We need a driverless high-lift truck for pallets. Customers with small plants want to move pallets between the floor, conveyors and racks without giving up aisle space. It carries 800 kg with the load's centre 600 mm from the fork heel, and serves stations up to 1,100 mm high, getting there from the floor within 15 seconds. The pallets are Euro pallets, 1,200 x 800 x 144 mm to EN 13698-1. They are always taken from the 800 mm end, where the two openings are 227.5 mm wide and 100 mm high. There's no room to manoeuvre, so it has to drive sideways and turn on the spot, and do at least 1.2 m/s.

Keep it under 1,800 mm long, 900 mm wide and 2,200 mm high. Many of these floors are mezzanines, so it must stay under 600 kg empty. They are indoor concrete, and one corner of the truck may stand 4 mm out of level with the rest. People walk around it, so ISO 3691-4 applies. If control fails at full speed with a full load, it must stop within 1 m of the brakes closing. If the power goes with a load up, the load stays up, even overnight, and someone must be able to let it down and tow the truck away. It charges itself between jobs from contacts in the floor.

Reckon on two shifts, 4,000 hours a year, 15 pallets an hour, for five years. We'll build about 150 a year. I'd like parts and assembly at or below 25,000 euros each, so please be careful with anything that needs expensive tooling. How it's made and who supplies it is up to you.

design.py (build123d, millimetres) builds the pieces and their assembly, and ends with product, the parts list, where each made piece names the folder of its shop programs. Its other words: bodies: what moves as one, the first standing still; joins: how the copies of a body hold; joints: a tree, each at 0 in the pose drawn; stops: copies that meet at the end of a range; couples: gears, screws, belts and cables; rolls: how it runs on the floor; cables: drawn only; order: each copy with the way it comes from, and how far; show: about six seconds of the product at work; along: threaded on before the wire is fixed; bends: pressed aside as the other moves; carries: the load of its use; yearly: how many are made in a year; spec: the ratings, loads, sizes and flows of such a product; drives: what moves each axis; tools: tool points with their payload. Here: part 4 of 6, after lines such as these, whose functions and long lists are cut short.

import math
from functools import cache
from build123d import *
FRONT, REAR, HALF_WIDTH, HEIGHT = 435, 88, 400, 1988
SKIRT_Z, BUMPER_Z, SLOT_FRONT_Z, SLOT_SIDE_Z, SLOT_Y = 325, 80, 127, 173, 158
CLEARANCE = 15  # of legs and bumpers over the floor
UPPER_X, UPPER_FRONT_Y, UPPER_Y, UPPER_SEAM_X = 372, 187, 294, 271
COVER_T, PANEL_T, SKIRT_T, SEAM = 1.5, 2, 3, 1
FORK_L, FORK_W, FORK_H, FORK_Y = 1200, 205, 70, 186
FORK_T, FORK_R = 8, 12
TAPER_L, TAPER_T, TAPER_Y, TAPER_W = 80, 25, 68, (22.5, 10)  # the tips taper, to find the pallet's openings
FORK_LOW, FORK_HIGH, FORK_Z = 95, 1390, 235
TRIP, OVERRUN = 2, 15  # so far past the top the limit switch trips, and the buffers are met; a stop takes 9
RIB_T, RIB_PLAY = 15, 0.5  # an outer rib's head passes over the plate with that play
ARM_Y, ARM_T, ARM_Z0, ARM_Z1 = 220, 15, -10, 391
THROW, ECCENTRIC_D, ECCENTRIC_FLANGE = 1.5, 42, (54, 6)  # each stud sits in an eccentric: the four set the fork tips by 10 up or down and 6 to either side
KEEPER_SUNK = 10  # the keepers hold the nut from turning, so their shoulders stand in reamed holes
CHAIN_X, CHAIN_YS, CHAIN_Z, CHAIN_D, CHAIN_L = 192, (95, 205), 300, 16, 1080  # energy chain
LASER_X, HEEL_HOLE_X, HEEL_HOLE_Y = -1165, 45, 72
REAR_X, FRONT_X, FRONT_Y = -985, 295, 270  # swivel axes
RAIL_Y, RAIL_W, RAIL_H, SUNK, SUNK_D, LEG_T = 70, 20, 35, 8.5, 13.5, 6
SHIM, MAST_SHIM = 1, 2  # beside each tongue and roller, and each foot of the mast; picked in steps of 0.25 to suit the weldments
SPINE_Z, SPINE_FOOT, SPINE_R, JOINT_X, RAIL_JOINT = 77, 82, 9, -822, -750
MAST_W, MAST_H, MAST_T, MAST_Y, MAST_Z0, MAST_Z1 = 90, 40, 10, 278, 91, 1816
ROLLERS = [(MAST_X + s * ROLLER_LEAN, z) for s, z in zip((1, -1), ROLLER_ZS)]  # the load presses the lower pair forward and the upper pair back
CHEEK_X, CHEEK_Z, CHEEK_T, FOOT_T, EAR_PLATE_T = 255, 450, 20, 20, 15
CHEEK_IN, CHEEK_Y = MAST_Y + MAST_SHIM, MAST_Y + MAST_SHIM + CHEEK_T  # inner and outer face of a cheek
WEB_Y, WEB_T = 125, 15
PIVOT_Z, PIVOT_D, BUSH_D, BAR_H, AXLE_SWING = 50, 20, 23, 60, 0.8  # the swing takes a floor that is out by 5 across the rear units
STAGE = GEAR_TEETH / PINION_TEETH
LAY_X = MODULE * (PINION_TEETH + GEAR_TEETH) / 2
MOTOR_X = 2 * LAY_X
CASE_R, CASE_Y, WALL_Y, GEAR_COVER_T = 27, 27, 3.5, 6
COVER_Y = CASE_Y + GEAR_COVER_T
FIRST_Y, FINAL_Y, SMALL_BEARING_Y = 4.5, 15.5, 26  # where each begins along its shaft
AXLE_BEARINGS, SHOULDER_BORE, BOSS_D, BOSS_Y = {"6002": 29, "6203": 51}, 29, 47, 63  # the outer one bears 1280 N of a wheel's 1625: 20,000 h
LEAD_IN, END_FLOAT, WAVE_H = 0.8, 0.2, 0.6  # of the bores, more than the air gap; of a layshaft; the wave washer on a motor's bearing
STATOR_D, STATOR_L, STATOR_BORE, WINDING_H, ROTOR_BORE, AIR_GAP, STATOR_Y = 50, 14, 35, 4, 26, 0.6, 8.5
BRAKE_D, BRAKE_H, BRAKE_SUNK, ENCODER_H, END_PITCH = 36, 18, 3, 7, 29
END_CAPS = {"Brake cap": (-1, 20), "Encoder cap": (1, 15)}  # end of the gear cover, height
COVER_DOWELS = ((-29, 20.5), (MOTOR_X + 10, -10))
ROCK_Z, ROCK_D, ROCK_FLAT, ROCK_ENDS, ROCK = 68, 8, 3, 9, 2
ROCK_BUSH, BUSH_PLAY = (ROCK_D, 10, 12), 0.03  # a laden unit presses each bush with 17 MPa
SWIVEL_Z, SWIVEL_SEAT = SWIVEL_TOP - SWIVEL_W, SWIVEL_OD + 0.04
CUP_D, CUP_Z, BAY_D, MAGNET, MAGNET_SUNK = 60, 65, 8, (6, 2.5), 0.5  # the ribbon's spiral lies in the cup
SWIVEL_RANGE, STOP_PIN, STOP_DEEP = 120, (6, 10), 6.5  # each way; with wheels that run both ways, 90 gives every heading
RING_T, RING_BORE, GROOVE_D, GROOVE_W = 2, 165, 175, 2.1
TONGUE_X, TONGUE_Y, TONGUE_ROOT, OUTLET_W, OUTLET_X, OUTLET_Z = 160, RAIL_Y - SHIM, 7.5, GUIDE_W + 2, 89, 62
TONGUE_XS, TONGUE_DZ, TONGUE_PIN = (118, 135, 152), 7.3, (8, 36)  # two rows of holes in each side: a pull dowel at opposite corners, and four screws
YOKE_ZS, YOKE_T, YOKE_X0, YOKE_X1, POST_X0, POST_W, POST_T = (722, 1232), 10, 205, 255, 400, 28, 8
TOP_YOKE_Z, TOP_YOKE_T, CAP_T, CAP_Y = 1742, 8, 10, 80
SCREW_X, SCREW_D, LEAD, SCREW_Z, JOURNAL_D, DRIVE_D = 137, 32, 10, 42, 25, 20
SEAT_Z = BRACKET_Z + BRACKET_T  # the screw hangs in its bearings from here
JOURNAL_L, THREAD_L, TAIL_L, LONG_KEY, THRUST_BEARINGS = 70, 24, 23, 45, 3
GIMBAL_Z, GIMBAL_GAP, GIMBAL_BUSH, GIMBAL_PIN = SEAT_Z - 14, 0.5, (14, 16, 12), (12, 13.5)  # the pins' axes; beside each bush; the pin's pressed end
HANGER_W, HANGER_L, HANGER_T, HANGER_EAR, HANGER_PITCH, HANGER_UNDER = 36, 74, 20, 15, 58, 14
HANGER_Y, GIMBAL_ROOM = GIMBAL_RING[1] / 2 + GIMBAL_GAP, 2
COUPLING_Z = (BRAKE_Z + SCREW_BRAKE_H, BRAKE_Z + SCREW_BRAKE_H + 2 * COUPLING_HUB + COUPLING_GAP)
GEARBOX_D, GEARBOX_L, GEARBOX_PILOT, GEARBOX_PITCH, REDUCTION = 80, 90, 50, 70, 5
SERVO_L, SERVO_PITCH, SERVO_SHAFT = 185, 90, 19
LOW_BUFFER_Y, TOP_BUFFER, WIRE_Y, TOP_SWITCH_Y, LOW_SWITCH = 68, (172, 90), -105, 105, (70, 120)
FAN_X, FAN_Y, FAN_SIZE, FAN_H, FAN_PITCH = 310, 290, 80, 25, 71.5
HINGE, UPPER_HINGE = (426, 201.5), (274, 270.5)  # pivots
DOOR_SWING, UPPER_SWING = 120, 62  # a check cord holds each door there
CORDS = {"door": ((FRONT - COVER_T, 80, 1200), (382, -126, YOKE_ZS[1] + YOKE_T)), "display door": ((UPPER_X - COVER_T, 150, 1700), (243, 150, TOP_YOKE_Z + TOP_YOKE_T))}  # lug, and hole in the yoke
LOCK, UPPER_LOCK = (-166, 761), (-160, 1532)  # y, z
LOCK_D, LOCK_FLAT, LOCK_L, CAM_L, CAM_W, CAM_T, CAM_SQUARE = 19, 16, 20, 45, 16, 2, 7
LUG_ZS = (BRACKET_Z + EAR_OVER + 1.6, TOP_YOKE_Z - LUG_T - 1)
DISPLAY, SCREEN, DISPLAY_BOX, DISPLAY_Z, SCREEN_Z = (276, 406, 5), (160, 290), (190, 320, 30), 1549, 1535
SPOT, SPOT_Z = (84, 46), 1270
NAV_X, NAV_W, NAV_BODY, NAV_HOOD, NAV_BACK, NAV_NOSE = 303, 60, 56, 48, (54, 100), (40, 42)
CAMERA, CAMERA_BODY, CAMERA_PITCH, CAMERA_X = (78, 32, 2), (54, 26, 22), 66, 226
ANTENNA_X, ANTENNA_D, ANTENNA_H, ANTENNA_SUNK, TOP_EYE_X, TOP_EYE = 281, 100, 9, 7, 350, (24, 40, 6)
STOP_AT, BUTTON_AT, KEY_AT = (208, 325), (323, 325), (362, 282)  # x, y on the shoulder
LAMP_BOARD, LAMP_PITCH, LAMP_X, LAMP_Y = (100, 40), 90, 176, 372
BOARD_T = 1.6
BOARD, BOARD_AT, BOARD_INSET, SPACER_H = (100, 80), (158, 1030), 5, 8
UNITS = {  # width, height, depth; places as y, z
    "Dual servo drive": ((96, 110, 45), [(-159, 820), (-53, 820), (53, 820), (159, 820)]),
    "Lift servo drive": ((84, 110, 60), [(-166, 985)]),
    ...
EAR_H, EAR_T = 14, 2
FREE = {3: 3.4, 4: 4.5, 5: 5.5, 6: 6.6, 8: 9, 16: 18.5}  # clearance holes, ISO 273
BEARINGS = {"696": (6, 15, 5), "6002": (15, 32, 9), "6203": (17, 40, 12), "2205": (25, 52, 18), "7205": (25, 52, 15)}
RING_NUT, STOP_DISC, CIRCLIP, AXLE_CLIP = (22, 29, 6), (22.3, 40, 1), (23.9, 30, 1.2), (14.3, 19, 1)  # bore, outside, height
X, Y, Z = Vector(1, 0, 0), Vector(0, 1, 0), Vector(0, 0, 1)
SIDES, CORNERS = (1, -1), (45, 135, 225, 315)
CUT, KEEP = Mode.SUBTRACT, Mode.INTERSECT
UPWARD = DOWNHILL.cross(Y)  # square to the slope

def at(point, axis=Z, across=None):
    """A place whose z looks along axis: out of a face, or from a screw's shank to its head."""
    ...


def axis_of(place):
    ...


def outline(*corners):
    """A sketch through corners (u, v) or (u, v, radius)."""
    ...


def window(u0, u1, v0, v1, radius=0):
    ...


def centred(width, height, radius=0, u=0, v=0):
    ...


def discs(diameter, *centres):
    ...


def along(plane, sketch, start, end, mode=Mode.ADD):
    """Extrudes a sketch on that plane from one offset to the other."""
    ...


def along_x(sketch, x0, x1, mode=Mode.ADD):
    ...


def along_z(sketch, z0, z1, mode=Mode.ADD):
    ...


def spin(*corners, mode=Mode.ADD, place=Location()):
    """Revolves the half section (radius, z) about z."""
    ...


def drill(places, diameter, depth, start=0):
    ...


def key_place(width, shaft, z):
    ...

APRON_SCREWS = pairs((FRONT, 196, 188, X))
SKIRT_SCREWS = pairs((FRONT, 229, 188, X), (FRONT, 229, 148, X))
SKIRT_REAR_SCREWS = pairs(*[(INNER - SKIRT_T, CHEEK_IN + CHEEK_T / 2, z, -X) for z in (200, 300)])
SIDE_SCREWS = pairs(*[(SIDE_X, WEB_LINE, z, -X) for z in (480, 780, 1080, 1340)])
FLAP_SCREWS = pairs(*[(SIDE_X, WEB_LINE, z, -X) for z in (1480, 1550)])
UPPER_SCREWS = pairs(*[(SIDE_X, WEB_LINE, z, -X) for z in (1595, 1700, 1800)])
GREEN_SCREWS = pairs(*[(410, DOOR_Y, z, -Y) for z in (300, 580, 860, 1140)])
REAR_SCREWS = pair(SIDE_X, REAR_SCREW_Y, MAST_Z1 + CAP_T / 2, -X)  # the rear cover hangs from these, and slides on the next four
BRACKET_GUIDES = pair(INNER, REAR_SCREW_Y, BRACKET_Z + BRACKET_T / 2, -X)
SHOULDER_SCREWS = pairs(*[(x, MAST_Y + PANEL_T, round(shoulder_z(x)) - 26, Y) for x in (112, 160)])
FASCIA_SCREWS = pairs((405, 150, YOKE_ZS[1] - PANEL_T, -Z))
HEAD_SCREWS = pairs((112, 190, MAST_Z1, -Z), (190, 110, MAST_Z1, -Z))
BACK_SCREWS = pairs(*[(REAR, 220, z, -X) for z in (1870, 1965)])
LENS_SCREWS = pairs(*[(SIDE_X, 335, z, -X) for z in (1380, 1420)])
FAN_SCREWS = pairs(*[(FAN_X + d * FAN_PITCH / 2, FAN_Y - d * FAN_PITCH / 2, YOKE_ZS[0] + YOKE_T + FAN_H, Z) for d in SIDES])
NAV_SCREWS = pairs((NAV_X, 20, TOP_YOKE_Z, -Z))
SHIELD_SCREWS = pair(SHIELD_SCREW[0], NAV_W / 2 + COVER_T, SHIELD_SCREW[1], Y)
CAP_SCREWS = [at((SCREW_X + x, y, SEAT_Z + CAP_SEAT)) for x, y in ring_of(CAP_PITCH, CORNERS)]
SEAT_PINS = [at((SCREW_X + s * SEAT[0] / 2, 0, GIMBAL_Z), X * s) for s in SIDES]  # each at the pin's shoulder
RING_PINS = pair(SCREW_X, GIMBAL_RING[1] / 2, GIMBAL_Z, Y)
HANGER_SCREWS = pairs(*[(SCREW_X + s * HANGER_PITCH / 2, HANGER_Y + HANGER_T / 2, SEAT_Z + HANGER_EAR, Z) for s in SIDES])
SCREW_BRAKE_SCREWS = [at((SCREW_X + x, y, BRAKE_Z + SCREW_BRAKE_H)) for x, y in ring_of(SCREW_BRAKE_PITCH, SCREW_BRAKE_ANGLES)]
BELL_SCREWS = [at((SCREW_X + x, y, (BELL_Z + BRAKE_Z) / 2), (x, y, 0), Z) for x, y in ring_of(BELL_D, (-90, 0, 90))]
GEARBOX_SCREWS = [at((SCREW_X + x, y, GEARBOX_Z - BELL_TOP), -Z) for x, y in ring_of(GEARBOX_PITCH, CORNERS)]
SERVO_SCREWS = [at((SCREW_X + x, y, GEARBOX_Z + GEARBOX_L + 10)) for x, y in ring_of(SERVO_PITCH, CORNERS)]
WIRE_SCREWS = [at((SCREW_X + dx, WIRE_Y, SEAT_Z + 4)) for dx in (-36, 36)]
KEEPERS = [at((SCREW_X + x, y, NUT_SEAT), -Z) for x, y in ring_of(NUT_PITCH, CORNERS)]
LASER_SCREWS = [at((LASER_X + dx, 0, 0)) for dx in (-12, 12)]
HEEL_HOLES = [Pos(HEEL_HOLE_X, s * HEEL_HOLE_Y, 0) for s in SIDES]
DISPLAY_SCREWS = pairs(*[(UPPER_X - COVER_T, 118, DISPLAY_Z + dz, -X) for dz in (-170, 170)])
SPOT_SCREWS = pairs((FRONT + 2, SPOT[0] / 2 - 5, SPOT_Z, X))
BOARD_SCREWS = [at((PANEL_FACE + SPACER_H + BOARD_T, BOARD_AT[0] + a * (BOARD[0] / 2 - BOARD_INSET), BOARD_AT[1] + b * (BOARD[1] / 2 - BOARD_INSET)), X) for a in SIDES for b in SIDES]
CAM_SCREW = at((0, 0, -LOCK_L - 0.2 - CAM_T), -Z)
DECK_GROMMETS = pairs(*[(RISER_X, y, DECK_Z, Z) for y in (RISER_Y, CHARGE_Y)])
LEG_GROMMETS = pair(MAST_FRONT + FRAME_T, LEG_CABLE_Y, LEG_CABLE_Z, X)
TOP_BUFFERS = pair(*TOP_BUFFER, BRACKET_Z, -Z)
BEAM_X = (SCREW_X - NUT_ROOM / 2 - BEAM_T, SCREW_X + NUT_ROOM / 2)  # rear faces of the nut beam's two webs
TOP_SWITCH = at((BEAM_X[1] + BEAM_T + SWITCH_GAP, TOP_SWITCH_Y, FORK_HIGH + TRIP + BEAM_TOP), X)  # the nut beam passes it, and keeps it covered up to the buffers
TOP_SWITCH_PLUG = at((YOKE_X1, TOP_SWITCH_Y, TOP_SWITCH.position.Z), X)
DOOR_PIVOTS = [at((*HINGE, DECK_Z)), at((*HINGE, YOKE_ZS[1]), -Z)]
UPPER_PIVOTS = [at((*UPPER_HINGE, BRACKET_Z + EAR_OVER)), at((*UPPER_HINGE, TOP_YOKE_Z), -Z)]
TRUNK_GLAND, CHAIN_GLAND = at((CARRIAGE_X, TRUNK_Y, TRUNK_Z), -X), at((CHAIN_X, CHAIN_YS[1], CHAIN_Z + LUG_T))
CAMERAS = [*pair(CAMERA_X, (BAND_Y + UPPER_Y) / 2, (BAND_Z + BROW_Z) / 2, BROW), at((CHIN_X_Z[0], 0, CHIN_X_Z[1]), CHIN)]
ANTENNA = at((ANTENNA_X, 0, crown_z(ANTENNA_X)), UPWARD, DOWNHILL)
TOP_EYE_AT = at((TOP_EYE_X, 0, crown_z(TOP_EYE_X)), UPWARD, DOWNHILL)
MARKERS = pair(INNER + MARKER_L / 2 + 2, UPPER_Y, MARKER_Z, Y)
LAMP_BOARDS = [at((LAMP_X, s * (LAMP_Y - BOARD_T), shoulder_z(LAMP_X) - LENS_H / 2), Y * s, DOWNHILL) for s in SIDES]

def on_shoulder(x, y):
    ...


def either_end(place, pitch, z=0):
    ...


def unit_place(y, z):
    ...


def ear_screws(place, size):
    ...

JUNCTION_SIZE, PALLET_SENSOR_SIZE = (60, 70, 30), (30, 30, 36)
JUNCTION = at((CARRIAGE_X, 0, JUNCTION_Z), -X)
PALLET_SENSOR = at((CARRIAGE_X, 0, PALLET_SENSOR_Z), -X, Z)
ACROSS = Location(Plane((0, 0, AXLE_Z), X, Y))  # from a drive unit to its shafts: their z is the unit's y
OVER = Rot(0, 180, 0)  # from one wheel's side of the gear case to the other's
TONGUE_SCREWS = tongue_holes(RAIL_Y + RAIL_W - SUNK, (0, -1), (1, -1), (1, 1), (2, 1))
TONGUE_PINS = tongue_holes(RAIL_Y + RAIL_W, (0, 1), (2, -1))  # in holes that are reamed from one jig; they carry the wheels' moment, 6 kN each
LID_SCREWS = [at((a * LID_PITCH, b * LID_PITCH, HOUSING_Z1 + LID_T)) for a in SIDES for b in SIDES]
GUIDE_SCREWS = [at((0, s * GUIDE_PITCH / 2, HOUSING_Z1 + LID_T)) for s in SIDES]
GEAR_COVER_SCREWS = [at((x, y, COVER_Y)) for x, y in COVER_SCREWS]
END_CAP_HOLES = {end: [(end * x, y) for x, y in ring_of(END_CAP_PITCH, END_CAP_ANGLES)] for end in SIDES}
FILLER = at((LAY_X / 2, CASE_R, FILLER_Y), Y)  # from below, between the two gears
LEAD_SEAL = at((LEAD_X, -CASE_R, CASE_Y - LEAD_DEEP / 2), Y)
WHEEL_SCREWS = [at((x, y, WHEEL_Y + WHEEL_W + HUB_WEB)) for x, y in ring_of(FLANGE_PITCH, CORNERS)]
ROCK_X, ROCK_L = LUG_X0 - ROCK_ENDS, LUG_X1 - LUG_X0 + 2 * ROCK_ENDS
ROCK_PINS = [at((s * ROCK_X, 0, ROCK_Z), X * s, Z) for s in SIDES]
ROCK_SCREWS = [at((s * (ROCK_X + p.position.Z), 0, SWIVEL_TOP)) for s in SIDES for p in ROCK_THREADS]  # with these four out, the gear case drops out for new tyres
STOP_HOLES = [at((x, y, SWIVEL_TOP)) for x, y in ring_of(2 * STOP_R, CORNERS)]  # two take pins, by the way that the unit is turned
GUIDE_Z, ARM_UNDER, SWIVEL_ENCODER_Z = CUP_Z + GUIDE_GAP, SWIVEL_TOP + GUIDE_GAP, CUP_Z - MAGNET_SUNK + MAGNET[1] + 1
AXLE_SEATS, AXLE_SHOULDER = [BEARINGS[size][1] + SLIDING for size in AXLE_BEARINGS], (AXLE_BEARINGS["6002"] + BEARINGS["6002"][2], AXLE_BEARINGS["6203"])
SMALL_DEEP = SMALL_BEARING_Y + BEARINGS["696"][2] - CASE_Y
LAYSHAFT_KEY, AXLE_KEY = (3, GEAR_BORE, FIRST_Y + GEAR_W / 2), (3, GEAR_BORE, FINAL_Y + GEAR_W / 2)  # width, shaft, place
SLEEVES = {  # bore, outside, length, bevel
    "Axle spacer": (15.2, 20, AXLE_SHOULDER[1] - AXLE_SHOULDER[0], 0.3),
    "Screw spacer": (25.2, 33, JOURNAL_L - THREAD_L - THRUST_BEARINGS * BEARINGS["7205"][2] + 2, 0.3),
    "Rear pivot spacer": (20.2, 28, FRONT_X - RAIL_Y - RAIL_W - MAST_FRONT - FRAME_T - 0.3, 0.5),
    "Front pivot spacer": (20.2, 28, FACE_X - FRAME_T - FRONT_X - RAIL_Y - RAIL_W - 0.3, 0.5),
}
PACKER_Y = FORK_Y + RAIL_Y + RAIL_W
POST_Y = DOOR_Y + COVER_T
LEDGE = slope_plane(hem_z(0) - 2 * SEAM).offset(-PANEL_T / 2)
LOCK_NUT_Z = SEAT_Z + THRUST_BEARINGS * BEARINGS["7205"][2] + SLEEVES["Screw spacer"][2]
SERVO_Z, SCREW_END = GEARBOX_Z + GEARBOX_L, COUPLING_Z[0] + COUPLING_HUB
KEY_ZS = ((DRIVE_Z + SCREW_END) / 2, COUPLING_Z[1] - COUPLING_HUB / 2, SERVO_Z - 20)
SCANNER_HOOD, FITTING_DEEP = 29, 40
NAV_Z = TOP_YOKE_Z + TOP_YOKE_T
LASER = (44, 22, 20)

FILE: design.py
def make_navigation_hood():
    with BuildPart() as hood:
        spin((0, NAV_BODY), (NAV_W / 2 - 2, NAV_BODY), (NAV_W / 2, NAV_BODY + NAV_HOOD, 4), (0, NAV_BODY + NAV_HOOD))
    return hood.part


def make_camera():
    with BuildPart() as camera:
        along_z(centred(*CAMERA[:2], 2), -CAMERA[2], 0)
        along_z(centred(*CAMERA_BODY[:2], 2), -CAMERA_BODY[2], -CAMERA[2])
        along_z(discs(12, (-17, 0), (0, 0), (17, 0)), -1, 0, CUT)
        drill(either_end(Location(), CAMERA_PITCH), 3.2, CAMERA[2])
    return camera.part


def tile(width, height, depth):
    with BuildPart() as part:
        along_z(centred(width, height, 2), -depth, 0)
    return part.part


def make_antenna():
    with BuildPart() as antenna:
        spin((0, 0), (ANTENNA_D / 2, 0), (ANTENNA_D / 2, ANTENNA_H, 2), (0, ANTENNA_H))
    return antenna.part


def make_touch_panel():
    face = UPPER_X + DISPLAY[2]
    with BuildPart() as panel:
        along_x(centred(*DISPLAY[:2], 8, 0, DISPLAY_Z), UPPER_X, face)
        along_x(centred(*DISPLAY_BOX[:2], 4, 0, SCREEN_Z), UPPER_X - DISPLAY_BOX[2], UPPER_X)
        along_x(centred(SCREEN[0] + 2.4, SCREEN[1] + 2.4, 0, 0, SCREEN_Z), face - 1, face, CUT)
        drill(DISPLAY_SCREWS, 3, DISPLAY[2] - 0.6, COVER_T)
    return panel.part


def make_screen():
    with BuildPart() as screen:
        along_x(centred(*SCREEN, 0, 0, SCREEN_Z), UPPER_X + DISPLAY[2] - 1, UPPER_X + DISPLAY[2])
    return screen.part


def make_spot_lamp():
    with BuildPart() as lamp:
        along_x(centred(*SPOT, 4, 0, SPOT_Z), FRONT, FRONT + 2)
        along_x(centred(SPOT[0] - 21, SPOT[1] - 7, 3, 0, SPOT_Z), FRONT - 30, FRONT)
        along_x(discs(26, (-15, SPOT_Z), (15, SPOT_Z)), FRONT + 1, FRONT + 2, CUT)
        drill(SPOT_SCREWS, FREE[3], 2)
    return lamp.part


def panel_body(collar):
    """What every fitting of 22 mm has: a collar on the panel, a thread through it, and contacts behind."""
    spin((0, -13), (11, -13), (11, 0), (14.75, 0), (14.75, collar, 1.2), (0, collar))
    along_z(centred(15, 15, 2), -FITTING_DEEP, -13)


def make_stop_body():
    with BuildPart() as body:
        panel_body(11)
        along_z(discs(16.2), -1, 11, CUT)
        along_z(discs(19.2), -1, 6, CUT)
    return body.part


def make_stop_head():
    with BuildPart() as head:
        spin((0, 4), (9.5, 4), (9.5, 6), (8, 6), (8, 17), (17, 19), (17, 37, 4), (0, 39))
    return head.part


def make_push_button():
    with BuildPart() as button:
        panel_body(9)
        along_z(discs(22), 8, 9, CUT)
    return button.part


def make_key_switch():
    with BuildPart() as switch:
        panel_body(11)
        along_z(centred(2.3, 8), 2, 11, CUT)
    return switch.part


def make_switch_key():
    with BuildPart() as key:
        along_x(window(-3.9, 3.9, 2, 13), -1.1, 1.1)
        along_x(centred(22, 19, 7, 0, 21), -1.1, 1.1)
        along_x(discs(4, (0, 26)), -1.1, 1.1, CUT)
    return key.part


def make_service_socket():
    with BuildPart() as socket:
        panel_body(5)
        along_z(centred(12, 14), -8, 5, CUT)
    return socket.part


def make_lock_barrel():
    with BuildPart() as barrel:
        along_z(discs(LOCK_D), -LOCK_L, 0)
        along_z(centred(2 * LOCK_D, LOCK_FLAT), -LOCK_L, 0, KEEP)
        spin((0, 0), (11.5, 0), (11.5, 1.5), (10.5, 2.5), (0, 2.5))
        along_z(discs(13.1), -LOCK_L, 2.5, CUT)
    return barrel.part


def make_lock_plug():
    with BuildPart() as plug:
        along_z(discs(13), -LOCK_L - 0.2, 2.5)
        along_z(centred(CAM_SQUARE, CAM_SQUARE), CAM_SCREW.position.Z + 0.2, -LOCK_L)
        along_z(centred(2.3, 7.8), -10, 2.5, CUT)
        drill([CAM_SCREW], 5, 10)
    return plug.part


def make_lock_cam():
    near = -LOCK_L - 0.2
    with BuildPart() as cam:
        along_z(outline((-CAM_W / 2, -CAM_W / 2, 7), (CAM_L, -CAM_W / 2, 3), (CAM_L, CAM_W / 2, 3), (-CAM_W / 2, CAM_W / 2, 7)), near - CAM_T, near)
        along_z(centred(CAM_SQUARE + 0.1, CAM_SQUARE + 0.1), near - CAM_T, near, CUT)
    return cam.part


def make_fan():
    with BuildPart() as fan:
        along_z(centred(FAN_SIZE, FAN_SIZE, 4), 0, FAN_H)
        along_z(discs(FAN_SIZE - 4), 0, FAN_H, CUT)
        for angle in CORNERS[:2]:
            along(Rot(0, 0, angle), centred(FAN_SIZE, 4), 0, 3)
        along_z(discs(32), 0, 3)
        along_z(discs(FREE[4], *[(a * FAN_PITCH / 2, b * FAN_PITCH / 2) for a in SIDES for b in SIDES]), 0, FAN_H, CUT)
    return fan.part


def make_fan_rotor():
    with BuildPart() as rotor:
        along_z(discs(32), 3.2, FAN_H - 1)
        for k in range(7):
            along(Rot(0, 0, k * 360 / 7) * Pos(0, 0, 14) * Rot(40, 0, 0), window(12, 35.5, -10, 10), -0.6, 0.6)
    return rotor.part


def make_fork_laser():
    with BuildPart() as laser:
        along_z(centred(*LASER[:2], 2), -LASER[2], 0)
        along_x(discs(8, (-5, -LASER[2] / 2), (5, -LASER[2] / 2)), -LASER[0] / 2, 1 - LASER[0] / 2, CUT)
        drill(either_end(Location(), 24), 4, 11)
    return laser.part


def unit_box(size):
    """A case with two ears, and a keyed socket in its face."""
    width, height, depth = size
    with BuildPart() as box:
        along_z(centred(width, height, 3), 0, depth)
        along_z(centred(min(width - 6, 24), height + 2 * EAR_H, 3), 0, EAR_T)
        along_z(outline((6 - width / 2, -6), (width / 2 - 6, -6), (width / 2 - 8, 6), (8 - width / 2, 6)), depth - 3, depth, CUT)
        drill(ear_screws(Location(), size), FREE[4], EAR_T)
    return box.part


# ================================================================ putting it together
PLACES, BODIES, ORDER, JOINS = {}, {"frame": []}, [], []
JOINTS, STOPS, COUPLES, DRIVES, WHEELS, BENDS = [], [], [], [], [], []
HERE, FLIP = Location(), Rot(180, 0, 0)


def numbers(vector):
    return [round(v, 4) + 0.0 for v in Vector(vector)]


class Bench:
    """Pieces that are put together step by step, and the body that they move with."""

    def __init__(self, name, body="frame"):
        self.name, self.body, self.steps = name, body, []

    def step(self, names, *moves):
        """The way out, as one straight move or several."""
        way = {"path": [numbers(m) for m in moves]} if len(moves) > 1 else {"from": numbers(moves[0].normalized()), "travel": round(moves[0].length, 1)}
        self.steps.append({"put": names, **(way if self.steps else {})})

    def put(self, pieces, places=HERE, *moves, body=None, then=()):
        """A piece, or the parts of a unit with their bodies, at each place. Its first moves are in its own axes, the rest in the product's."""
        parts = pieces if isinstance(pieces, dict) else {pieces: body}
        steps, names = {}, []
        for place in [places] if isinstance(places, Location) else places:
            way = tuple(tuple(numbers((place * Pos(m)).position - place.position)) for m in moves or [Z * 50]) + tuple(tuple(numbers(m)) for m in then)
            for piece, moves_with in parts.items():
                PLACES.setdefault(piece, []).append(place)
                names.append(f"{piece}-{len(PLACES[piece])}")
                BODIES.setdefault(moves_with or self.body, []).append(names[-1])
                steps.setdefault(way, []).append(names[-1])
        for way, together in steps.items():
            self.step(together, *map(Vector, way))
        return names

    def screw(self, piece, places, frame=HERE, body=None, then=()):
        return self.put(piece, [frame * p for p in places], Z * (float(piece.split("x")[-1]) + (10 if then else 2)), body=body, then=then)

    def screw_from_behind(self, piece, places):
        """The carriage is run up for these."""
        self.screw(piece, places)
        self.steps[-1]["aside"] = {name: [0, 0, 700] for body in BODIES if body == "carriage" or body.endswith("roller") for name in BODIES[body]}

    def bearing(self, size, place, move, outer, inner):
        return self.put({f"Bearing {size} outer ring": outer, f"Bearing {size} inner ring": inner}, place, move)

    def take(self, group, *moves):
        ORDER.append({"group": group.name, "steps": group.steps})
        self.step(["@" + group.name], *moves)


def join(kind, these, *others):
    """Each of these to its like among the others, or to all of them."""
    for those in others:
        both_ways = zip(these, those) if len(these) == len(those) else [(a, b) for a in these for b in those]
        JOINS.extend([a, b, kind] for a, b in both_ways)


def hinge(name, on, point, axis, moves=None, **more):
    JOINTS.append({"name": name, "type": "hinge", "on": on, "moves": moves or name, "at": numbers(point), "axis": numbers(axis), **more})


def twins(y, thickness):
    """A flat piece that is drawn on the left from y outward, and the same piece on the right."""
    return [HERE, Pos(0, -2 * y - thickness, 0)]


def turned_over(z):
    return [HERE, Pos(0, 0, 2 * z) * FLIP]


def handed(bench, piece, move):
    """A left piece and its mirror image."""
    return bench.put(f"Left {piece}", HERE, move) + bench.put(f"Right {piece}", HERE, Vector(move.X, -move.Y, move.Z))


# ---------------------------------------------------------------- drive units
WHEEL_RPM, WHEEL_RATED, WHEEL_PEAK = 382, 4, 11.4  # 1.4 m/s: 3860 rpm, 0.42 and 1.2 N m through the seal and 10.09 : 1 at 94 %


def build_wheel_drive(bench, name, side, stator):
    """The motor's rotor and the layshaft, on one side of a gear case."""
    wheel, lay, rotor = (f"{name} {part}" for part in ("wheel", "layshaft", "rotor"))
    out, motor, middle = axis_of(side), side * Pos(MOTOR_X, 0, 0), side * Pos(LAY_X, 0, 0)
    small = BEARINGS["696"][2]
    shaft = Bench(rotor, rotor)
    pinion = shaft.put("Motor shaft", motor)
    hub = shaft.put("Rotor hub", motor, Z * -40)
    magnets = shaft.put("Motor rotor", motor * Pos(0, 0, -STATOR_Y - STATOR_L), Z * -40)
    _, tail = shaft.bearing(696, motor * Pos(0, 0, -SMALL_BEARING_Y - small), Z * -20, bench.body, rotor)
    join("glue", magnets, hub)
    bench.take(shaft, out * -65)
    shaft = Bench(lay, lay)
    layshaft = shaft.put("Layshaft", middle)
    shaft.put("Key 3x3", middle * key_place(*LAYSHAFT_KEY), Z * 5)
    first = shaft.put("Gear", middle * Pos(0, 0, FIRST_Y), Z * -20)
    _, inner = shaft.bearing(696, middle * Pos(0, 0, WALL_Y - small), Z * -10, bench.body, lay)
    join("press", layshaft, first, [inner])
    bench.take(shaft, out * 40)
    _, front = bench.bearing(696, motor * Pos(0, 0, SMALL_BEARING_Y), Z * 12, bench.body, rotor)
    join("press", pinion, hub, [tail, front])
    for joint, place in ((wheel, side), (lay, middle), (rotor, motor)):
        hinge(joint, bench.body, place.position, Y)
    COUPLES.append({"follows": rotor, "drive": lay, "ratio": -STAGE, "between": pinion + first})
    DRIVES.append({"joint": wheel, "by": stator + magnets, "rated": WHEEL_RATED, "peak": WHEEL_PEAK, "speed": 6 * WHEEL_RPM, "brake": True})
    return {"side": side, "wheel": wheel, "lay": lay, "rotor": rotor, "layshaft": layshaft, "motor shaft": pinion}


def close_gear_case(bench, near, far, case):
    """The cover on the near train's side; it also bears the tail of the far train's motor."""
    side, wheel, out = near["side"], near["wheel"], axis_of(near["side"])
    lid = Bench(f"{wheel} cover", bench.body)
    cover = lid.put("Gear cover", side)
    outer, _ = lid.bearing(696, side * Pos(LAY_X, 0, SMALL_BEARING_Y + END_FLOAT), Z * -8, bench.body, near["lay"])
    join("press", [outer], cover)
    shaft = Bench(f"{wheel} axle", wheel)
    axle = shaft.put("Axle", side)
    _, large = shaft.bearing(6203, side * Pos(0, 0, AXLE_BEARINGS["6203"]), Z * -50, bench.body, wheel)
    shaft.put("Axle spacer", side * Pos(0, 0, AXLE_SHOULDER[0]), Z * -40)
    lid.take(shaft, out * 55)
    _, small = lid.bearing(6002, side * Pos(0, 0, AXLE_BEARINGS["6002"]), Z * -25, bench.body, wheel)
    lid.put("Axle circlip", side * Pos(0, 0, AXLE_BEARINGS["6002"] - AXLE_CLIP[2]), Z * -15, body=wheel)
    lid.put("Key 3x3", side * key_place(*AXLE_KEY), Z * 5, body=wheel)
    final = lid.put("Gear", side * Pos(0, 0, FINAL_Y), Z * -14, body=wheel)
    join("press", axle, [large, small], final)
    lid.put("Wave washer", side * Pos(MOTOR_X, 0, CASE_Y + SMALL_DEEP), Z * -8)
    join("press", bench.put("Dowel 4x10", [side * Pos(x, y, CASE_Y - 6) for x, y in COVER_DOWELS], Z * 10), case)
    bench.take(lid, out * 30)
    bench.screw("Countersunk screw M4x16", GEAR_COVER_SCREWS, side)
    rim = Bench(f"{wheel} rim", wheel)
    hub, tyre = rim.put("Wheel hub", side), rim.put("Tyre", side)
    join("overmould", tyre, hub)
    bench.take(rim, out * 45)
    bench.screw("Button screw M5x10", WHEEL_SCREWS, side, wheel)
    brake, encoder = (side * Pos(s * MOTOR_X, 0, COVER_Y) for s in (-1, 1))
    bench.put({"Brake body": None, "Brake disc": far["rotor"]}, brake, Z * 40)
    bench.screw("Cap screw M3x20", either_end(brake, END_PITCH, BRAKE_H - BRAKE_SUNK))
    join("glue", bench.put({"Motor encoder": None, "Encoder magnet": near["rotor"]}, encoder, Z * 40)[1:], near["motor shaft"])
    bench.screw("Cap screw M3x12", either_end(encoder, END_PITCH, ENCODER_H))
    for piece, (end, height) in END_CAPS.items():
        place = side * Pos(end * MOTOR_X, 0, COVER_Y)
        bench.put(piece, place, Z * 45)
        bench.screw(f"Cap screw M3x{height + 5}", [Pos(x, y, height) for x, y in END_CAP_HOLES[end]], place)
    bench.put("Filler plug", side * FILLER, Z * 10)
    COUPLES.append({"follows": near["lay"], "drive": wheel, "ratio": -STAGE, "between": near["layshaft"] + final})
    WHEELS.append([wheel, *tyre])
    return cover


def build_drive_unit(name, centre, turn, carrier):
    """Two wheels, each with its motor, rock in a turntable; they steer it by their difference in speed."""
    table, rocker, frame = f"{name} turntable", f"{name} gear case", centre * Rot(0, 0, turn)
    sides = [centre * ACROSS, centre * ACROSS * OVER]
    box = Bench(rocker, rocker)
    case = box.put("Gear case", sides[0])
    join("press", box.put("Rocker bush", [centre * p * Pos(0, 0, (ROCK_L - ROCK_BUSH[2]) / 2) for p in ROCK_PINS], Z * 45), case)
    join("press", box.put("Shaft seal", [side * Pos(MOTOR_X, 0, -WALL_Y) for side in sides], Z * -35), case)
    stators = [box.put({"Motor stack": None, "Motor windings": None}, side * Pos(MOTOR_X, 0, -STATOR_Y - STATOR_L), Z * -30)[:1] for side in sides]
    join("glue", case, *stators)
    box.put("Lead seal", [side * OVER * LEAD_SEAL for side in sides], Z * -20)
    trains = [build_wheel_drive(box, f"{name} {letter}", side, stator) for letter, side, stator in zip("AB", sides, stators)]
    covers = [close_gear_case(box, near, far, case) for near, far in (trains, trains[::-1])]
    box.put("Rocker pin", [centre * p for p in ROCK_PINS], Z * 35, body=table)
    cartridge = Bench(table, table)
    turntable = cartridge.put("Turntable", centre)
    pins = cartridge.put("Dowel 6x10", [frame * p * Pos(0, 0, -STOP_DEEP) for p in STOP_HOLES[1:3]], Z * 12)
    join("press", pins, turntable)
    unit = Bench(f"{name} unit", carrier)
    housing = unit.put("Drive housing", frame)
    _, inner, *_ = unit.put({"Swivel outer ring": None, "Swivel inner ring": table, "Swivel balls": None, "Swivel seals": None}, centre * Pos(0, 0, SWIVEL_Z), Z * -75)
    unit.put("Retaining ring", centre * Pos(0, 0, SWIVEL_Z - RING_T), Z * -75)
    unit.take(cartridge, Z * -80)
    unit.take(box, Z * -80)
    unit.screw("Countersunk screw M4x12", ROCK_SCREWS, centre, table)
    join("glue", turntable, [inner], unit.put("Swivel magnet", centre * Pos(0, 0, CUP_Z - MAGNET_SUNK), Z * 20, body=table))
    lid = Bench(f"{name} lid", carrier)
    guide = lid.put("Ribbon guide", frame)
    join("glue", lid.put("Swivel encoder", centre * Pos(0, 0, SWIVEL_ENCODER_Z), Z * 20), guide)
    lid.put("Drive lid", frame, Z * 10)
    lid.screw("Countersunk screw M3x8", GUIDE_SCREWS, frame)
    unit.take(lid, Z * 25)
    unit.screw("Countersunk screw M4x10", LID_SCREWS, frame)
    hinge(f"{name} swivel", carrier, centre.position + Z * SWIVEL_Z, Z, table, range=[-SWIVEL_RANGE, SWIVEL_RANGE])
    STOPS.extend({"joint": f"{name} swivel", "at": -s * SWIVEL_RANGE, "between": [pin] + guide} for s, pin in zip(SIDES, pins))
    hinge(f"{name} rocker", table, centre.position + Z * ROCK_Z, X, rocker, range=[-ROCK, ROCK], holds_by="load")
    STOPS.extend({"joint": f"{name} rocker", "at": s * ROCK, "between": cover + turntable} for s, cover in zip(SIDES, covers))
    return unit, frame, housing


# ---------------------------------------------------------------- the three weldments
def weld_base():
    base, legs = Bench("base"), [Pos(0, s * FORK_Y, 0) for s in SIDES]
    bulkhead = base.put("Bulkhead")
    rails, ends = ([base.put(piece, [leg * side for side in turned_over(CLEARANCE + RAIL_H / 2)], X * -30) for leg in legs] for piece in ("Leg rail", "Rail end"))
    floors, spines = base.put("Leg floor", legs, Z * -20), base.put("Leg spine", legs, Z * 140)
    for two, their_ends, floor, ridge in zip(rails, ends, floors, spines):
        join("weld", two, their_ends)
        join("weld", two + their_ends, [floor], [ridge])
        join("weld", two + [floor, ridge], bulkhead)
    join("weld", base.put("Screw foot", HERE, Z * 170), [rails[0][1], rails[1][0]], bulkhead)
    caps = [base.put("Leg cap", place, Z * s * 140)[0] for s, place in zip(SIDES, turned_over(SPINE_Z + LEG_T / 2))]
    packers = base.put("Rail packer", twins(PACKER_Y, CHEEK_IN - PACKER_Y), Z * -60)
    cheeks, webs = base.put("Cheek", twins(CHEEK_IN, CHEEK_T), Z * 200), base.put("Web", twins(WEB_Y, WEB_T), Z * 200)
    front, deck = base.put("Front plate", HERE, X * 20), base.put("Deck", HERE, Z * 260)
    tops = base.put("Bumper top", turned_over(BUMPER_Z - SKIRT_T / 2), Y * 200)
    bumpers = handed(base, "bumper", Y * 200)
    join("weld", packers, [rails[0][0], rails[1][1]])
    join("weld", cheeks, bulkhead, packers, deck, bumpers, tops)
    join("weld", caps, spines, cheeks, bulkhead)
    join("weld", webs, bulkhead, front, deck)
    join("weld", deck, bulkhead, front)
    join("weld", bumpers, front, tops)
    base.put("Frame grommet", DECK_GROMMETS + LEG_GROMMETS, Z * 20)
    return base, front


def weld_mast():
    mast = Bench("mast")
    yokes = mast.put("Lower yoke")
    channels = handed(mast, "mast channel", X * -100)
    yokes += mast.put("Upper yoke", HERE, X * 300)
    top = mast.put("Top yoke", HERE, X * 300)
    feet, ears = (mast.put(piece, twins(MAST_Y - t, t), X * 300) for piece, t in (("Mast foot", FOOT_T), ("Tube ear", EAR_PLATE_T)))
    posts = mast.put("Door post", twins(POST_Y, POST_T), X * 50)
    tube = mast.put("Cross tube", HERE, X * 250)
    bracket = mast.put("Screw bracket", HERE, X * -180)
    join("weld", channels, *[[one] for one in yokes + top], feet, ears, mast.put("Mast cap", turned_over(MAST_Z1 + CAP_T / 2), X * 20))
    anchor = Pos(2 * CHAIN_X, sum(CHAIN_YS), YOKE_ZS[1] + YOKE_T - CHAIN_Z) * Rot(0, 0, 180)
    join("weld", mast.put("Chain anchor", anchor, X * 120), yokes[1:])
    join("weld", posts, yokes[:1], yokes[1:])
    join("weld", tube, ears, bracket, mast.put("Lock keeper", HERE, X * 250))
    mast.put("Cable gland", anchor * CHAIN_GLAND, Z * 15)
    return mast

def weld_carriage():
    carriage, level = Bench("carriage", "carriage"), Pos(0, 0, FORK_Z)
    plate = carriage.put("Carriage plate", level)
    forks = carriage.put("Fork", [level * Pos(0, s * FORK_Y, 0) for s in SIDES], Z * -20)
    for s, fork in zip(SIDES, forks):
        join("weld", carriage.put("Fork tip", [level * Pos(0, s * FORK_Y, 0) * side for side in turned_over(-TAPER_T / 2)], X * -40), [fork])
    for piece, k in (("Outer rib", 1), ("Inner rib", -1)):
        join("weld", carriage.put(piece, [level * Pos(0, s * (FORK_Y + k * (FORK_W + RIB_T) / 2), 0) for s in SIDES], X * -100), forks, plate)
    arms = carriage.put("Roller arm", [level * Pos(0, s * (ARM_Y + ARM_T / 2), 0) for s in SIDES], X * 20)
    webs = carriage.put("Beam web", [level * Pos(x, 0, 0) for x in BEAM_X], Z * -120)
    nut_plate = carriage.put("Nut plate", level, Z * -100)
    join("weld", plate, forks, arms)
    join("weld", webs, arms[:1], arms[1:], nut_plate)
    join("weld", carriage.put("Chain anchor", level, X * 60), arms[:1])
    rollers = {f"{hand} {height} roller": level * at((x, s * ARM_Y, z), Y * s) for (x, z), height in zip(ROLLERS, ("lower", "upper")) for s, hand in zip(SIDES, ("left", "right"))}
    for name, place in rollers.items():  # the shims set the side rollers to the mast; the eccentrics are turned on the finished truck, until the lowered forks lie 2 over the drive units and centred
        carriage.put("Roller eccentric", at(place.position + Z * THROW, axis_of(place), Z), Z * -25)
        carriage.put("Roller shim", place * Pos(0, 0, ARM_T), Z * 90)
        carriage.put({"Roller stud": None, "Roller ring": name}, place, Z * 90)
        carriage.screw("Hexagon bolt M16x25", [FLIP * Pos(0, 0, ECCENTRIC_FLANGE[1])], place)  # 80 N m: 25 kN on the collar, twice what the roller's moment asks
        hinge(name, "carriage", place.position, Y)
    for s in SIDES:
        tip = level * Pos(0, s * FORK_Y, 0)
        carriage.put("Fork laser", tip * Pos(LASER_X, 0, -FORK_T), Z * -50)
        carriage.screw("Countersunk screw M4x16", LASER_SCREWS, tip)
        carriage.put("Fork grommet", tip * HEEL_HOLES[s > 0], Z * 20)
    carriage.put("Cable gland", [level * TRUNK_GLAND, level * CHAIN_GLAND], Z * 15)
    for piece, place, size in (("Junction box", JUNCTION, JUNCTION_SIZE), ("Pallet sensor", PALLET_SENSOR, PALLET_SENSOR_SIZE)):
        carriage.put(piece, level * place, Z * 80)
        carriage.screw("Cap screw M4x10", ear_screws(place, size), level)
    return carriage, forks, nut_plate, webs[1:]


# ---------------------------------------------------------------- lift
def build_gimbal():
    gimbal, ring = Bench("gimbal"), Bench("gimbal ring")
    bushes = [p * Pos(0, 0, GIMBAL_GAP) for p in SEAT_PINS + RING_PINS]
    frame = ring.put("Gimbal ring")
    join("press", ring.put("Gimbal bush", bushes[:2], Z * 20), frame)
    join("press", ring.put("Gimbal pin", RING_PINS, Z * 20), frame)
    seat = gimbal.put("Bearing seat")
    gimbal.take(ring, Z * 40)
    join("press", gimbal.put("Gimbal pin", SEAT_PINS, Z * 30), seat)
    for hand, place, bush in zip(("left", "right"), twins(HANGER_Y, HANGER_T), bushes[2:]):
        hanger = Bench(f"{hand} gimbal hanger")
        join("press", hanger.put("Gimbal hanger", place), hanger.put("Gimbal bush", bush, Z * -20))
        gimbal.take(hanger, axis_of(bush) * 20)
    return gimbal


def build_lift(mast, carriage, nut_plate):
    """The carriage and its screw go into the mast from below; the screw then hangs in the gimbal."""
    lift, axis = Bench("lift"), Pos(SCREW_X, 0, 0)
    lift.take(mast, Z)
    buffers = lift.put("Top buffer", TOP_BUFFERS, Z * 20)
    lift.put("Limit switch", TOP_SWITCH, Z * -60)
    lift.put("Switch nut", TOP_SWITCH * Pos(0, 0, YOKE_X0 - TOP_SWITCH.position.X) * FLIP, Z * 40)
    lift.put("Tube grommet", TOP_SWITCH_PLUG, Z * 15)
    lift.take(build_gimbal(), Z * 350)
    lift.screw("Cap screw M6x30", HANGER_SCREWS)
    lift.put("Rear cover", HERE, X * -30)
    lift.screw("Button screw M5x10", REAR_SCREWS)
    lift.put("Cover screw", BRACKET_GUIDES, Z * 12)
    lift.take(carriage, Z * -800)
    spindle, flange = Bench("ball screw"), axis * Pos(0, 0, FORK_Z)
    screw = spindle.put("Ball screw", axis, body="lift screw")
    ball_nut, catch_nut = spindle.put({"Ball nut": "carriage", "Catch nut": "carriage"}, flange)
    spindle.steps = [{"put": [*screw, ball_nut, catch_nut]}]  # it comes with its nuts on
    rocker = spindle.put("Nut rocker", flange, Z * 1450, body="carriage")
    lift.take(spindle, Z * -1650)
    join("rests", rocker, [ball_nut])
    join("rests", nut_plate, rocker)
    lift.put("Keeper screw", [Pos(0, 0, FORK_Z + KEEPER_SUNK) * p for p in KEEPERS], Z * 60, body="carriage")
    for k in range(THRUST_BEARINGS):  # a matched set: two in tandem carry the load, 3100 h at the rated one, and the third preloads them
        lift.bearing(7205, axis * Pos(0, 0, SEAT_Z + k * BEARINGS["7205"][2]), Z * 320, "frame", "lift screw")
    lift.put("Bearing cap", axis, Z * 320)
    lift.screw("Cap screw M6x50", CAP_SCREWS)
    lift.put("Screw spacer", axis * Pos(0, 0, LOCK_NUT_Z - SLEEVES["Screw spacer"][2]), Z * 300, body="lift screw")
    lift.put("Lock nut", axis * Pos(0, 0, LOCK_NUT_Z), Z * 270, body="lift screw")
    lift.put("Long key 6x6", axis * key_place(6, DRIVE_D, KEY_ZS[0]), Z * 300, body="lift screw")
    lift.put({"Screw brake body": None, "Screw brake disc": "lift screw"}, axis, Z * 270)  # holds the load if coupling, gearbox or motor fail; the load asks 14 N m
    lift.screw("Cap screw M4x40", SCREW_BRAKE_SCREWS)
    lift.put("Coupling hub", axis * Pos(0, 0, COUPLING_Z[0]), Z * 250, body="lift screw")
    lift.put("Coupling spider", axis * Pos(0, 0, SCREW_END), Z * 220, body="lift screw")
    gearing = Bench("lift gearbox")
    _, output, hub = gearing.put({"Gearbox housing": None, "Gearbox output": "lift screw", "Gearbox input": "lift rotor"}, axis)
    gearing.put("Key 6x6", axis * key_place(6, DRIVE_D, KEY_ZS[1]), Z * 50, body="lift screw")
    gearing.put("Bell housing", axis, Z * -60)
    gearing.screw("Cap screw M6x20", GEARBOX_SCREWS)
    gearing.put("Coupling hub", axis * Pos(0, 0, COUPLING_Z[1]) * FLIP, Z * 140, body="lift screw")
    lift.take(gearing, Z * 280)
    lift.screw("Countersunk screw M5x12", BELL_SCREWS)
    servo = Bench("lift motor")
    motor = servo.put({"Lift motor": None, "Lift motor rotor": "lift rotor"}, axis)
    servo.put("Key 6x6", axis * key_place(6, SERVO_SHAFT, KEY_ZS[2]), Z * 50, body="lift rotor")
    lift.take(servo, Z * 110)
    lift.screw("Cap screw M5x20", SERVO_SCREWS)
    lift.put("Height encoder", Pos(SCREW_X, WIRE_Y, SEAT_Z), X * 260)
    lift.screw("Cap screw M4x10", WIRE_SCREWS, then=[Z * 70, X * 260])
    lift.put({"Fan": None, "Fan rotor": None}, [Pos(FAN_X, s * FAN_Y, YOKE_ZS[0] + YOKE_T) for s in SIDES], Z * 40)
    lift.screw("Cap screw M4x35", FAN_SCREWS)
    JOINTS.append({"name": "lift", "type": "slide", "on": "frame", "moves": "carriage", "at": [SCREW_X, 0, FORK_Z], "axis": [0, 0, 1], "range": [FORK_LOW - FORK_Z, FORK_HIGH + OVERRUN - FORK_Z]})
    for name in ("lift screw", "lift rotor"):
        hinge(name, "frame", (SCREW_X, 0, SEAT_Z), Z)
    COUPLES.append({"follows": "lift screw", "drive": "lift", "ratio": -360 / LEAD, "between": screw + [ball_nut], "unit": True})
    COUPLES.append({"follows": "lift rotor", "drive": "lift screw", "ratio": REDUCTION, "between": [hub, output], "unit": True})
    DRIVES.append({"joint": "lift", "by": motor, "rated": 11000, "peak": 22000, "speed": 100, "brake": True})  # 4.1 N m through 5 : 1 and a lead of 10, at 86 %; the load asks 2.5 N m of the brake
    return lift, buffers


# ---------------------------------------------------------------- electrical plate, doors and covers
def build_electrics():
    panel = Bench("electrics")
    panel.put("Electrical plate")
    for piece, (size, spots) in UNITS.items():
        panel.put(piece, [unit_place(*spot) for spot in spots], Z * 80)
        panel.screw("Cap screw M4x8", [p for spot in spots for p in ear_screws(unit_place(*spot), size)])
    panel.put("Board spacer", [p * Pos(0, 0, -SPACER_H - BOARD_T) for p in BOARD_SCREWS], Z * 80)
    panel.put("Distribution board", unit_place(*BOARD_AT) * Pos(0, 0, SPACER_H), Z * 80)
    panel.screw("Cap screw M3x16", BOARD_SCREWS)
    return panel


def weld_cord_lug(door, leaf):
    join("weld", door.put("Cord lug", Pos(CORDS[door.name][0]), X * -30), leaf)


def fit_lock(door, face, y, z):
    """Locked, the cam points down into the slot of its keeper."""
    place, name = at((face, y, z), X, -Z), f"{door.name} lock"
    door.put({"Lock barrel": None, "Lock plug": name}, place, Z * 30)
    door.put("Lock nut M19", place * Pos(0, 0, -COVER_T - 3), Z * -25)
    hinge(name, door.body, place.position, X, range=[0, 90])
    return place, name


def hang_door(line, door, lock, pivot, swing, move, cam_way):
    place, name = lock
    line.take(door, move)
    line.put("Lock cam", place, Z * -2, X * -28, Z * -25, then=cam_way, body=name)
    line.screw("Button screw M5x8", [CAM_SCREW], place, name, then=cam_way)
    hinge(door.name, "frame", (*pivot, 0), Z, range=[0, swing], after={name: 90}, holds_by="hand")


def build_shoulder():
    shoulder, places = Bench("shoulder"), []
    shoulder.put("Shoulder deck")
    for s, hand in zip(SIDES, ("left", "right")):
        place, name = on_shoulder(STOP_AT[0], s * STOP_AT[1]), f"{hand} stop button"
        shoulder.put("Stop button disc", place, Z * 10)
        parts = shoulder.put({"Stop button body": None, "Stop button head": name}, place * Pos(0, 0, STOP_DISC[2]), Z * 60)
        JOINTS.append({"name": name, "type": "slide", "on": "frame", "moves": name, "at": numbers(place.position), "axis": numbers(-UPWARD), "range": [0, 5], "holds_by": parts})
        STOPS.extend({"joint": name, "at": end, "between": parts} for end in (0, 5))
        places.append(place)
    for piece, (x, y), s in (("Start button", BUTTON_AT, -1), ({"Key switch": None, "Switch key": None}, KEY_AT, -1), ("Reset button", BUTTON_AT, 1), ("Service socket", KEY_AT, 1)):
        places.append(on_shoulder(x, s * y))
        shoulder.put(piece, places[-1], Z * 60)
    shoulder.put("Ring nut", [place * Pos(0, 0, -PANEL_T - RING_NUT[2]) for place in places], Z * -50)
    shoulder.put("Spot lamp", HERE, X * 40)
    shoulder.screw("Button screw M3x10", SPOT_SCREWS)
    shoulder.put("Nyloc nut M3", [p * Pos(0, 0, -2 - PANEL_T) * FLIP for p in SPOT_SCREWS], Z * 10)
    return shoulder


def build_head():
    head = Bench("head")
    halves = head.put("Left head") + head.put("Right head", HERE, Y * -20)
    join("glue", halves[:1], halves[1:])
    join("press", head.put("Insert", [p * Pos(0, 0, -CAP_T - PANEL_T) for p in HEAD_SCREWS], Z * 12), halves * 2)  # knurled and melted in
    head.put("Camera", CAMERAS, Z * 40)
    head.screw("Tapping screw 2.9x9.5", [p for place in CAMERAS for p in either_end(place, CAMERA_PITCH)])
    join("glue", head.put("Marker lamp", MARKERS, Z * 10), halves)  # these four come with adhesive tape
    join("glue", halves, head.put("Overhead sensor", TOP_EYE_AT, Z * 10), head.put("Antenna", ANTENNA * Pos(0, 0, -ANTENNA_SUNK), Z * 10))
    return head


def fit_lower_covers(line):
    line.put("Apron", HERE, X * 20)
    for k, (s, hand) in enumerate(zip(SIDES, ("Left", "Right"))):
        skirt = Bench(f"{hand.lower()} skirt")
        join("weld", skirt.put(f"{hand} skirt"), skirt.put("Ledge", LEDGE.location * (HERE, FLIP)[k], Z * s * 60))
        line.take(skirt, Y * s * 200)
    handed(line, "side cover", Y * 200)
    line.screw("Button screw M5x10", APRON_SCREWS + SKIRT_SCREWS)
    line.screw_from_behind("Button screw M5x10", SKIRT_REAR_SCREWS + SIDE_SCREWS[:4])
    line.screw("Button screw M5x10", SIDE_SCREWS[4:])
    door = Bench("door", "door")
    weld_cord_lug(door, door.put("Door"))
    lock = fit_lock(door, FRONT, *LOCK)
    line.put("Door spacer", DOOR_PIVOTS[0], Z * 15, X * 60)
    hang_door(line, door, lock, HINGE, DOOR_SWING, X * 60, [Y * 70, Z * 1200])
    line.put("Pivot screw", DOOR_PIVOTS, Z * 22, then=[X * -70, Z * 1700])  # these, the cam and the next screws go in with the door open
    handed(line, "green cover", X * 300)
    line.screw("Button screw M5x10", GREEN_SCREWS, then=[X * -55, Z * 1700])
    line.take(build_shoulder(), X * 40, Z * 60, X * 320)
    line.screw("Button screw M5x10", SHOULDER_SCREWS)
    line.screw("Button screw M5x10", FASCIA_SCREWS[:1], then=[Y * -60, X * -50, Z * 700])
    line.screw("Button screw M5x10", FASCIA_SCREWS[1:], then=[Y * 60, X * -50, Z * 700])
    for place, s, hand in zip(LAMP_BOARDS, SIDES, ("Left", "Right")):
        lamp = Bench(f"{hand.lower()} signal lamp")
        lamp.put(f"{hand} signal lens")
        lamp.put("Lamp board", place, Z * -60)
        lamp.screw("Tapping screw 2.9x9.5", [p * FLIP for p in either_end(place, LAMP_PITCH)])
        line.take(lamp, Y * s * 100)
    line.screw("Tapping screw 4.2x13", LENS_SCREWS)


def fit_upper_covers(line):
    line.put({"Navigation scanner": None, "Navigation hood": None}, Pos(NAV_X, 0, NAV_Z), Z * 80)
    line.screw("Cap screw M4x16", NAV_SCREWS, then=[X * 150])
    line.put("Roof", HERE, Z * 200)
    line.put("Scanner shield", HERE, Z * 60)
    line.screw("Button screw M3x10", SHIELD_SCREWS)
    line.take(build_head(), Z * 170)
    line.screw("Cap screw M5x20", HEAD_SCREWS, then=[Z * -120, X * 400])  # the tower is still open; later they are reached through the display door
    door = Bench("display door", "display door")
    leaf = door.put("Display door")
    join("weld", leaf, door.put("Hinge lug", [Pos(0, 0, z) for z in LUG_ZS], X * -30))
    weld_cord_lug(door, leaf)
    join("glue", *[[part] for part in door.put({"Touch panel": None, "Screen": None}, HERE, X * 40)])
    door.screw("Button screw M3x5", DISPLAY_SCREWS)
    lock = fit_lock(door, UPPER_X, *UPPER_LOCK)
    line.put("Washer M6", UPPER_PIVOTS[0], Z * 10)
    hang_door(line, door, lock, UPPER_HINGE, UPPER_SWING, X * 200, [Z * 70, X * -100, Y * -300])
    line.put("Pivot screw", UPPER_PIVOTS, Z * 22, then=[X * -20, Y * 60])
    for s, hand in zip(SIDES, ("Left", "Right")):
        line.put(f"{hand} upper side", HERE, Y * s * 4, X * -2, Z * 600)
    handed(line, "service flap", Y * 70)
    line.screw("Button screw M5x10", UPPER_SCREWS + FLAP_SCREWS)
    line.put("Head back", HERE, X * -10)
    line.screw("Tapping screw 4.2x13", BACK_SCREWS)


# ---------------------------------------------------------------- the line
def hold_drive_unit(bench, frame, housing, **way_out):
    bench.put("Tongue shim", [frame * side for side in twins(TONGUE_Y, SHIM)], Z * 70)
    join("press", bench.put("Tongue pin", [frame * p * Pos(0, 0, -TONGUE_PIN[1]) for p in TONGUE_PINS], Z * 45, **way_out), housing)
    bench.screw("Cap screw M8x25", TONGUE_SCREWS, frame, **way_out)


def build_front_axle():
    axle, frames, housings = Bench("front axle", "front axle"), [], []
    bars, bushes = [Pos(FRONT_X, 0, 0) * Rot(0, 0, turn) for turn in (0, 180)], []
    for place in bars:
        beam = Bench(f"axle bar {len(bushes) + 1}", "front axle")
        bushes.append((beam, beam.put("Axle bar", place)))
        join("press", beam.put("Pivot bush", place * at((RAIL_Y, 0, PIVOT_Z), X), Z * 30), bushes[-1][1])
    axle.take(bushes[0][0], X)
    for s, hand in zip(SIDES, ("left", "right")):
        unit, frame, housing = build_drive_unit(f"front {hand}", Pos(FRONT_X, s * FRONT_Y, 0), -90 * s, "front axle")
        axle.take(unit, Y * s * 100)
        frames.append(frame)
        housings += housing
    axle.take(bushes[1][0], X * -30)
    for frame, housing in zip(frames, housings):
        hold_drive_unit(axle, frame, [housing])
    return axle, bushes[0][1], housings
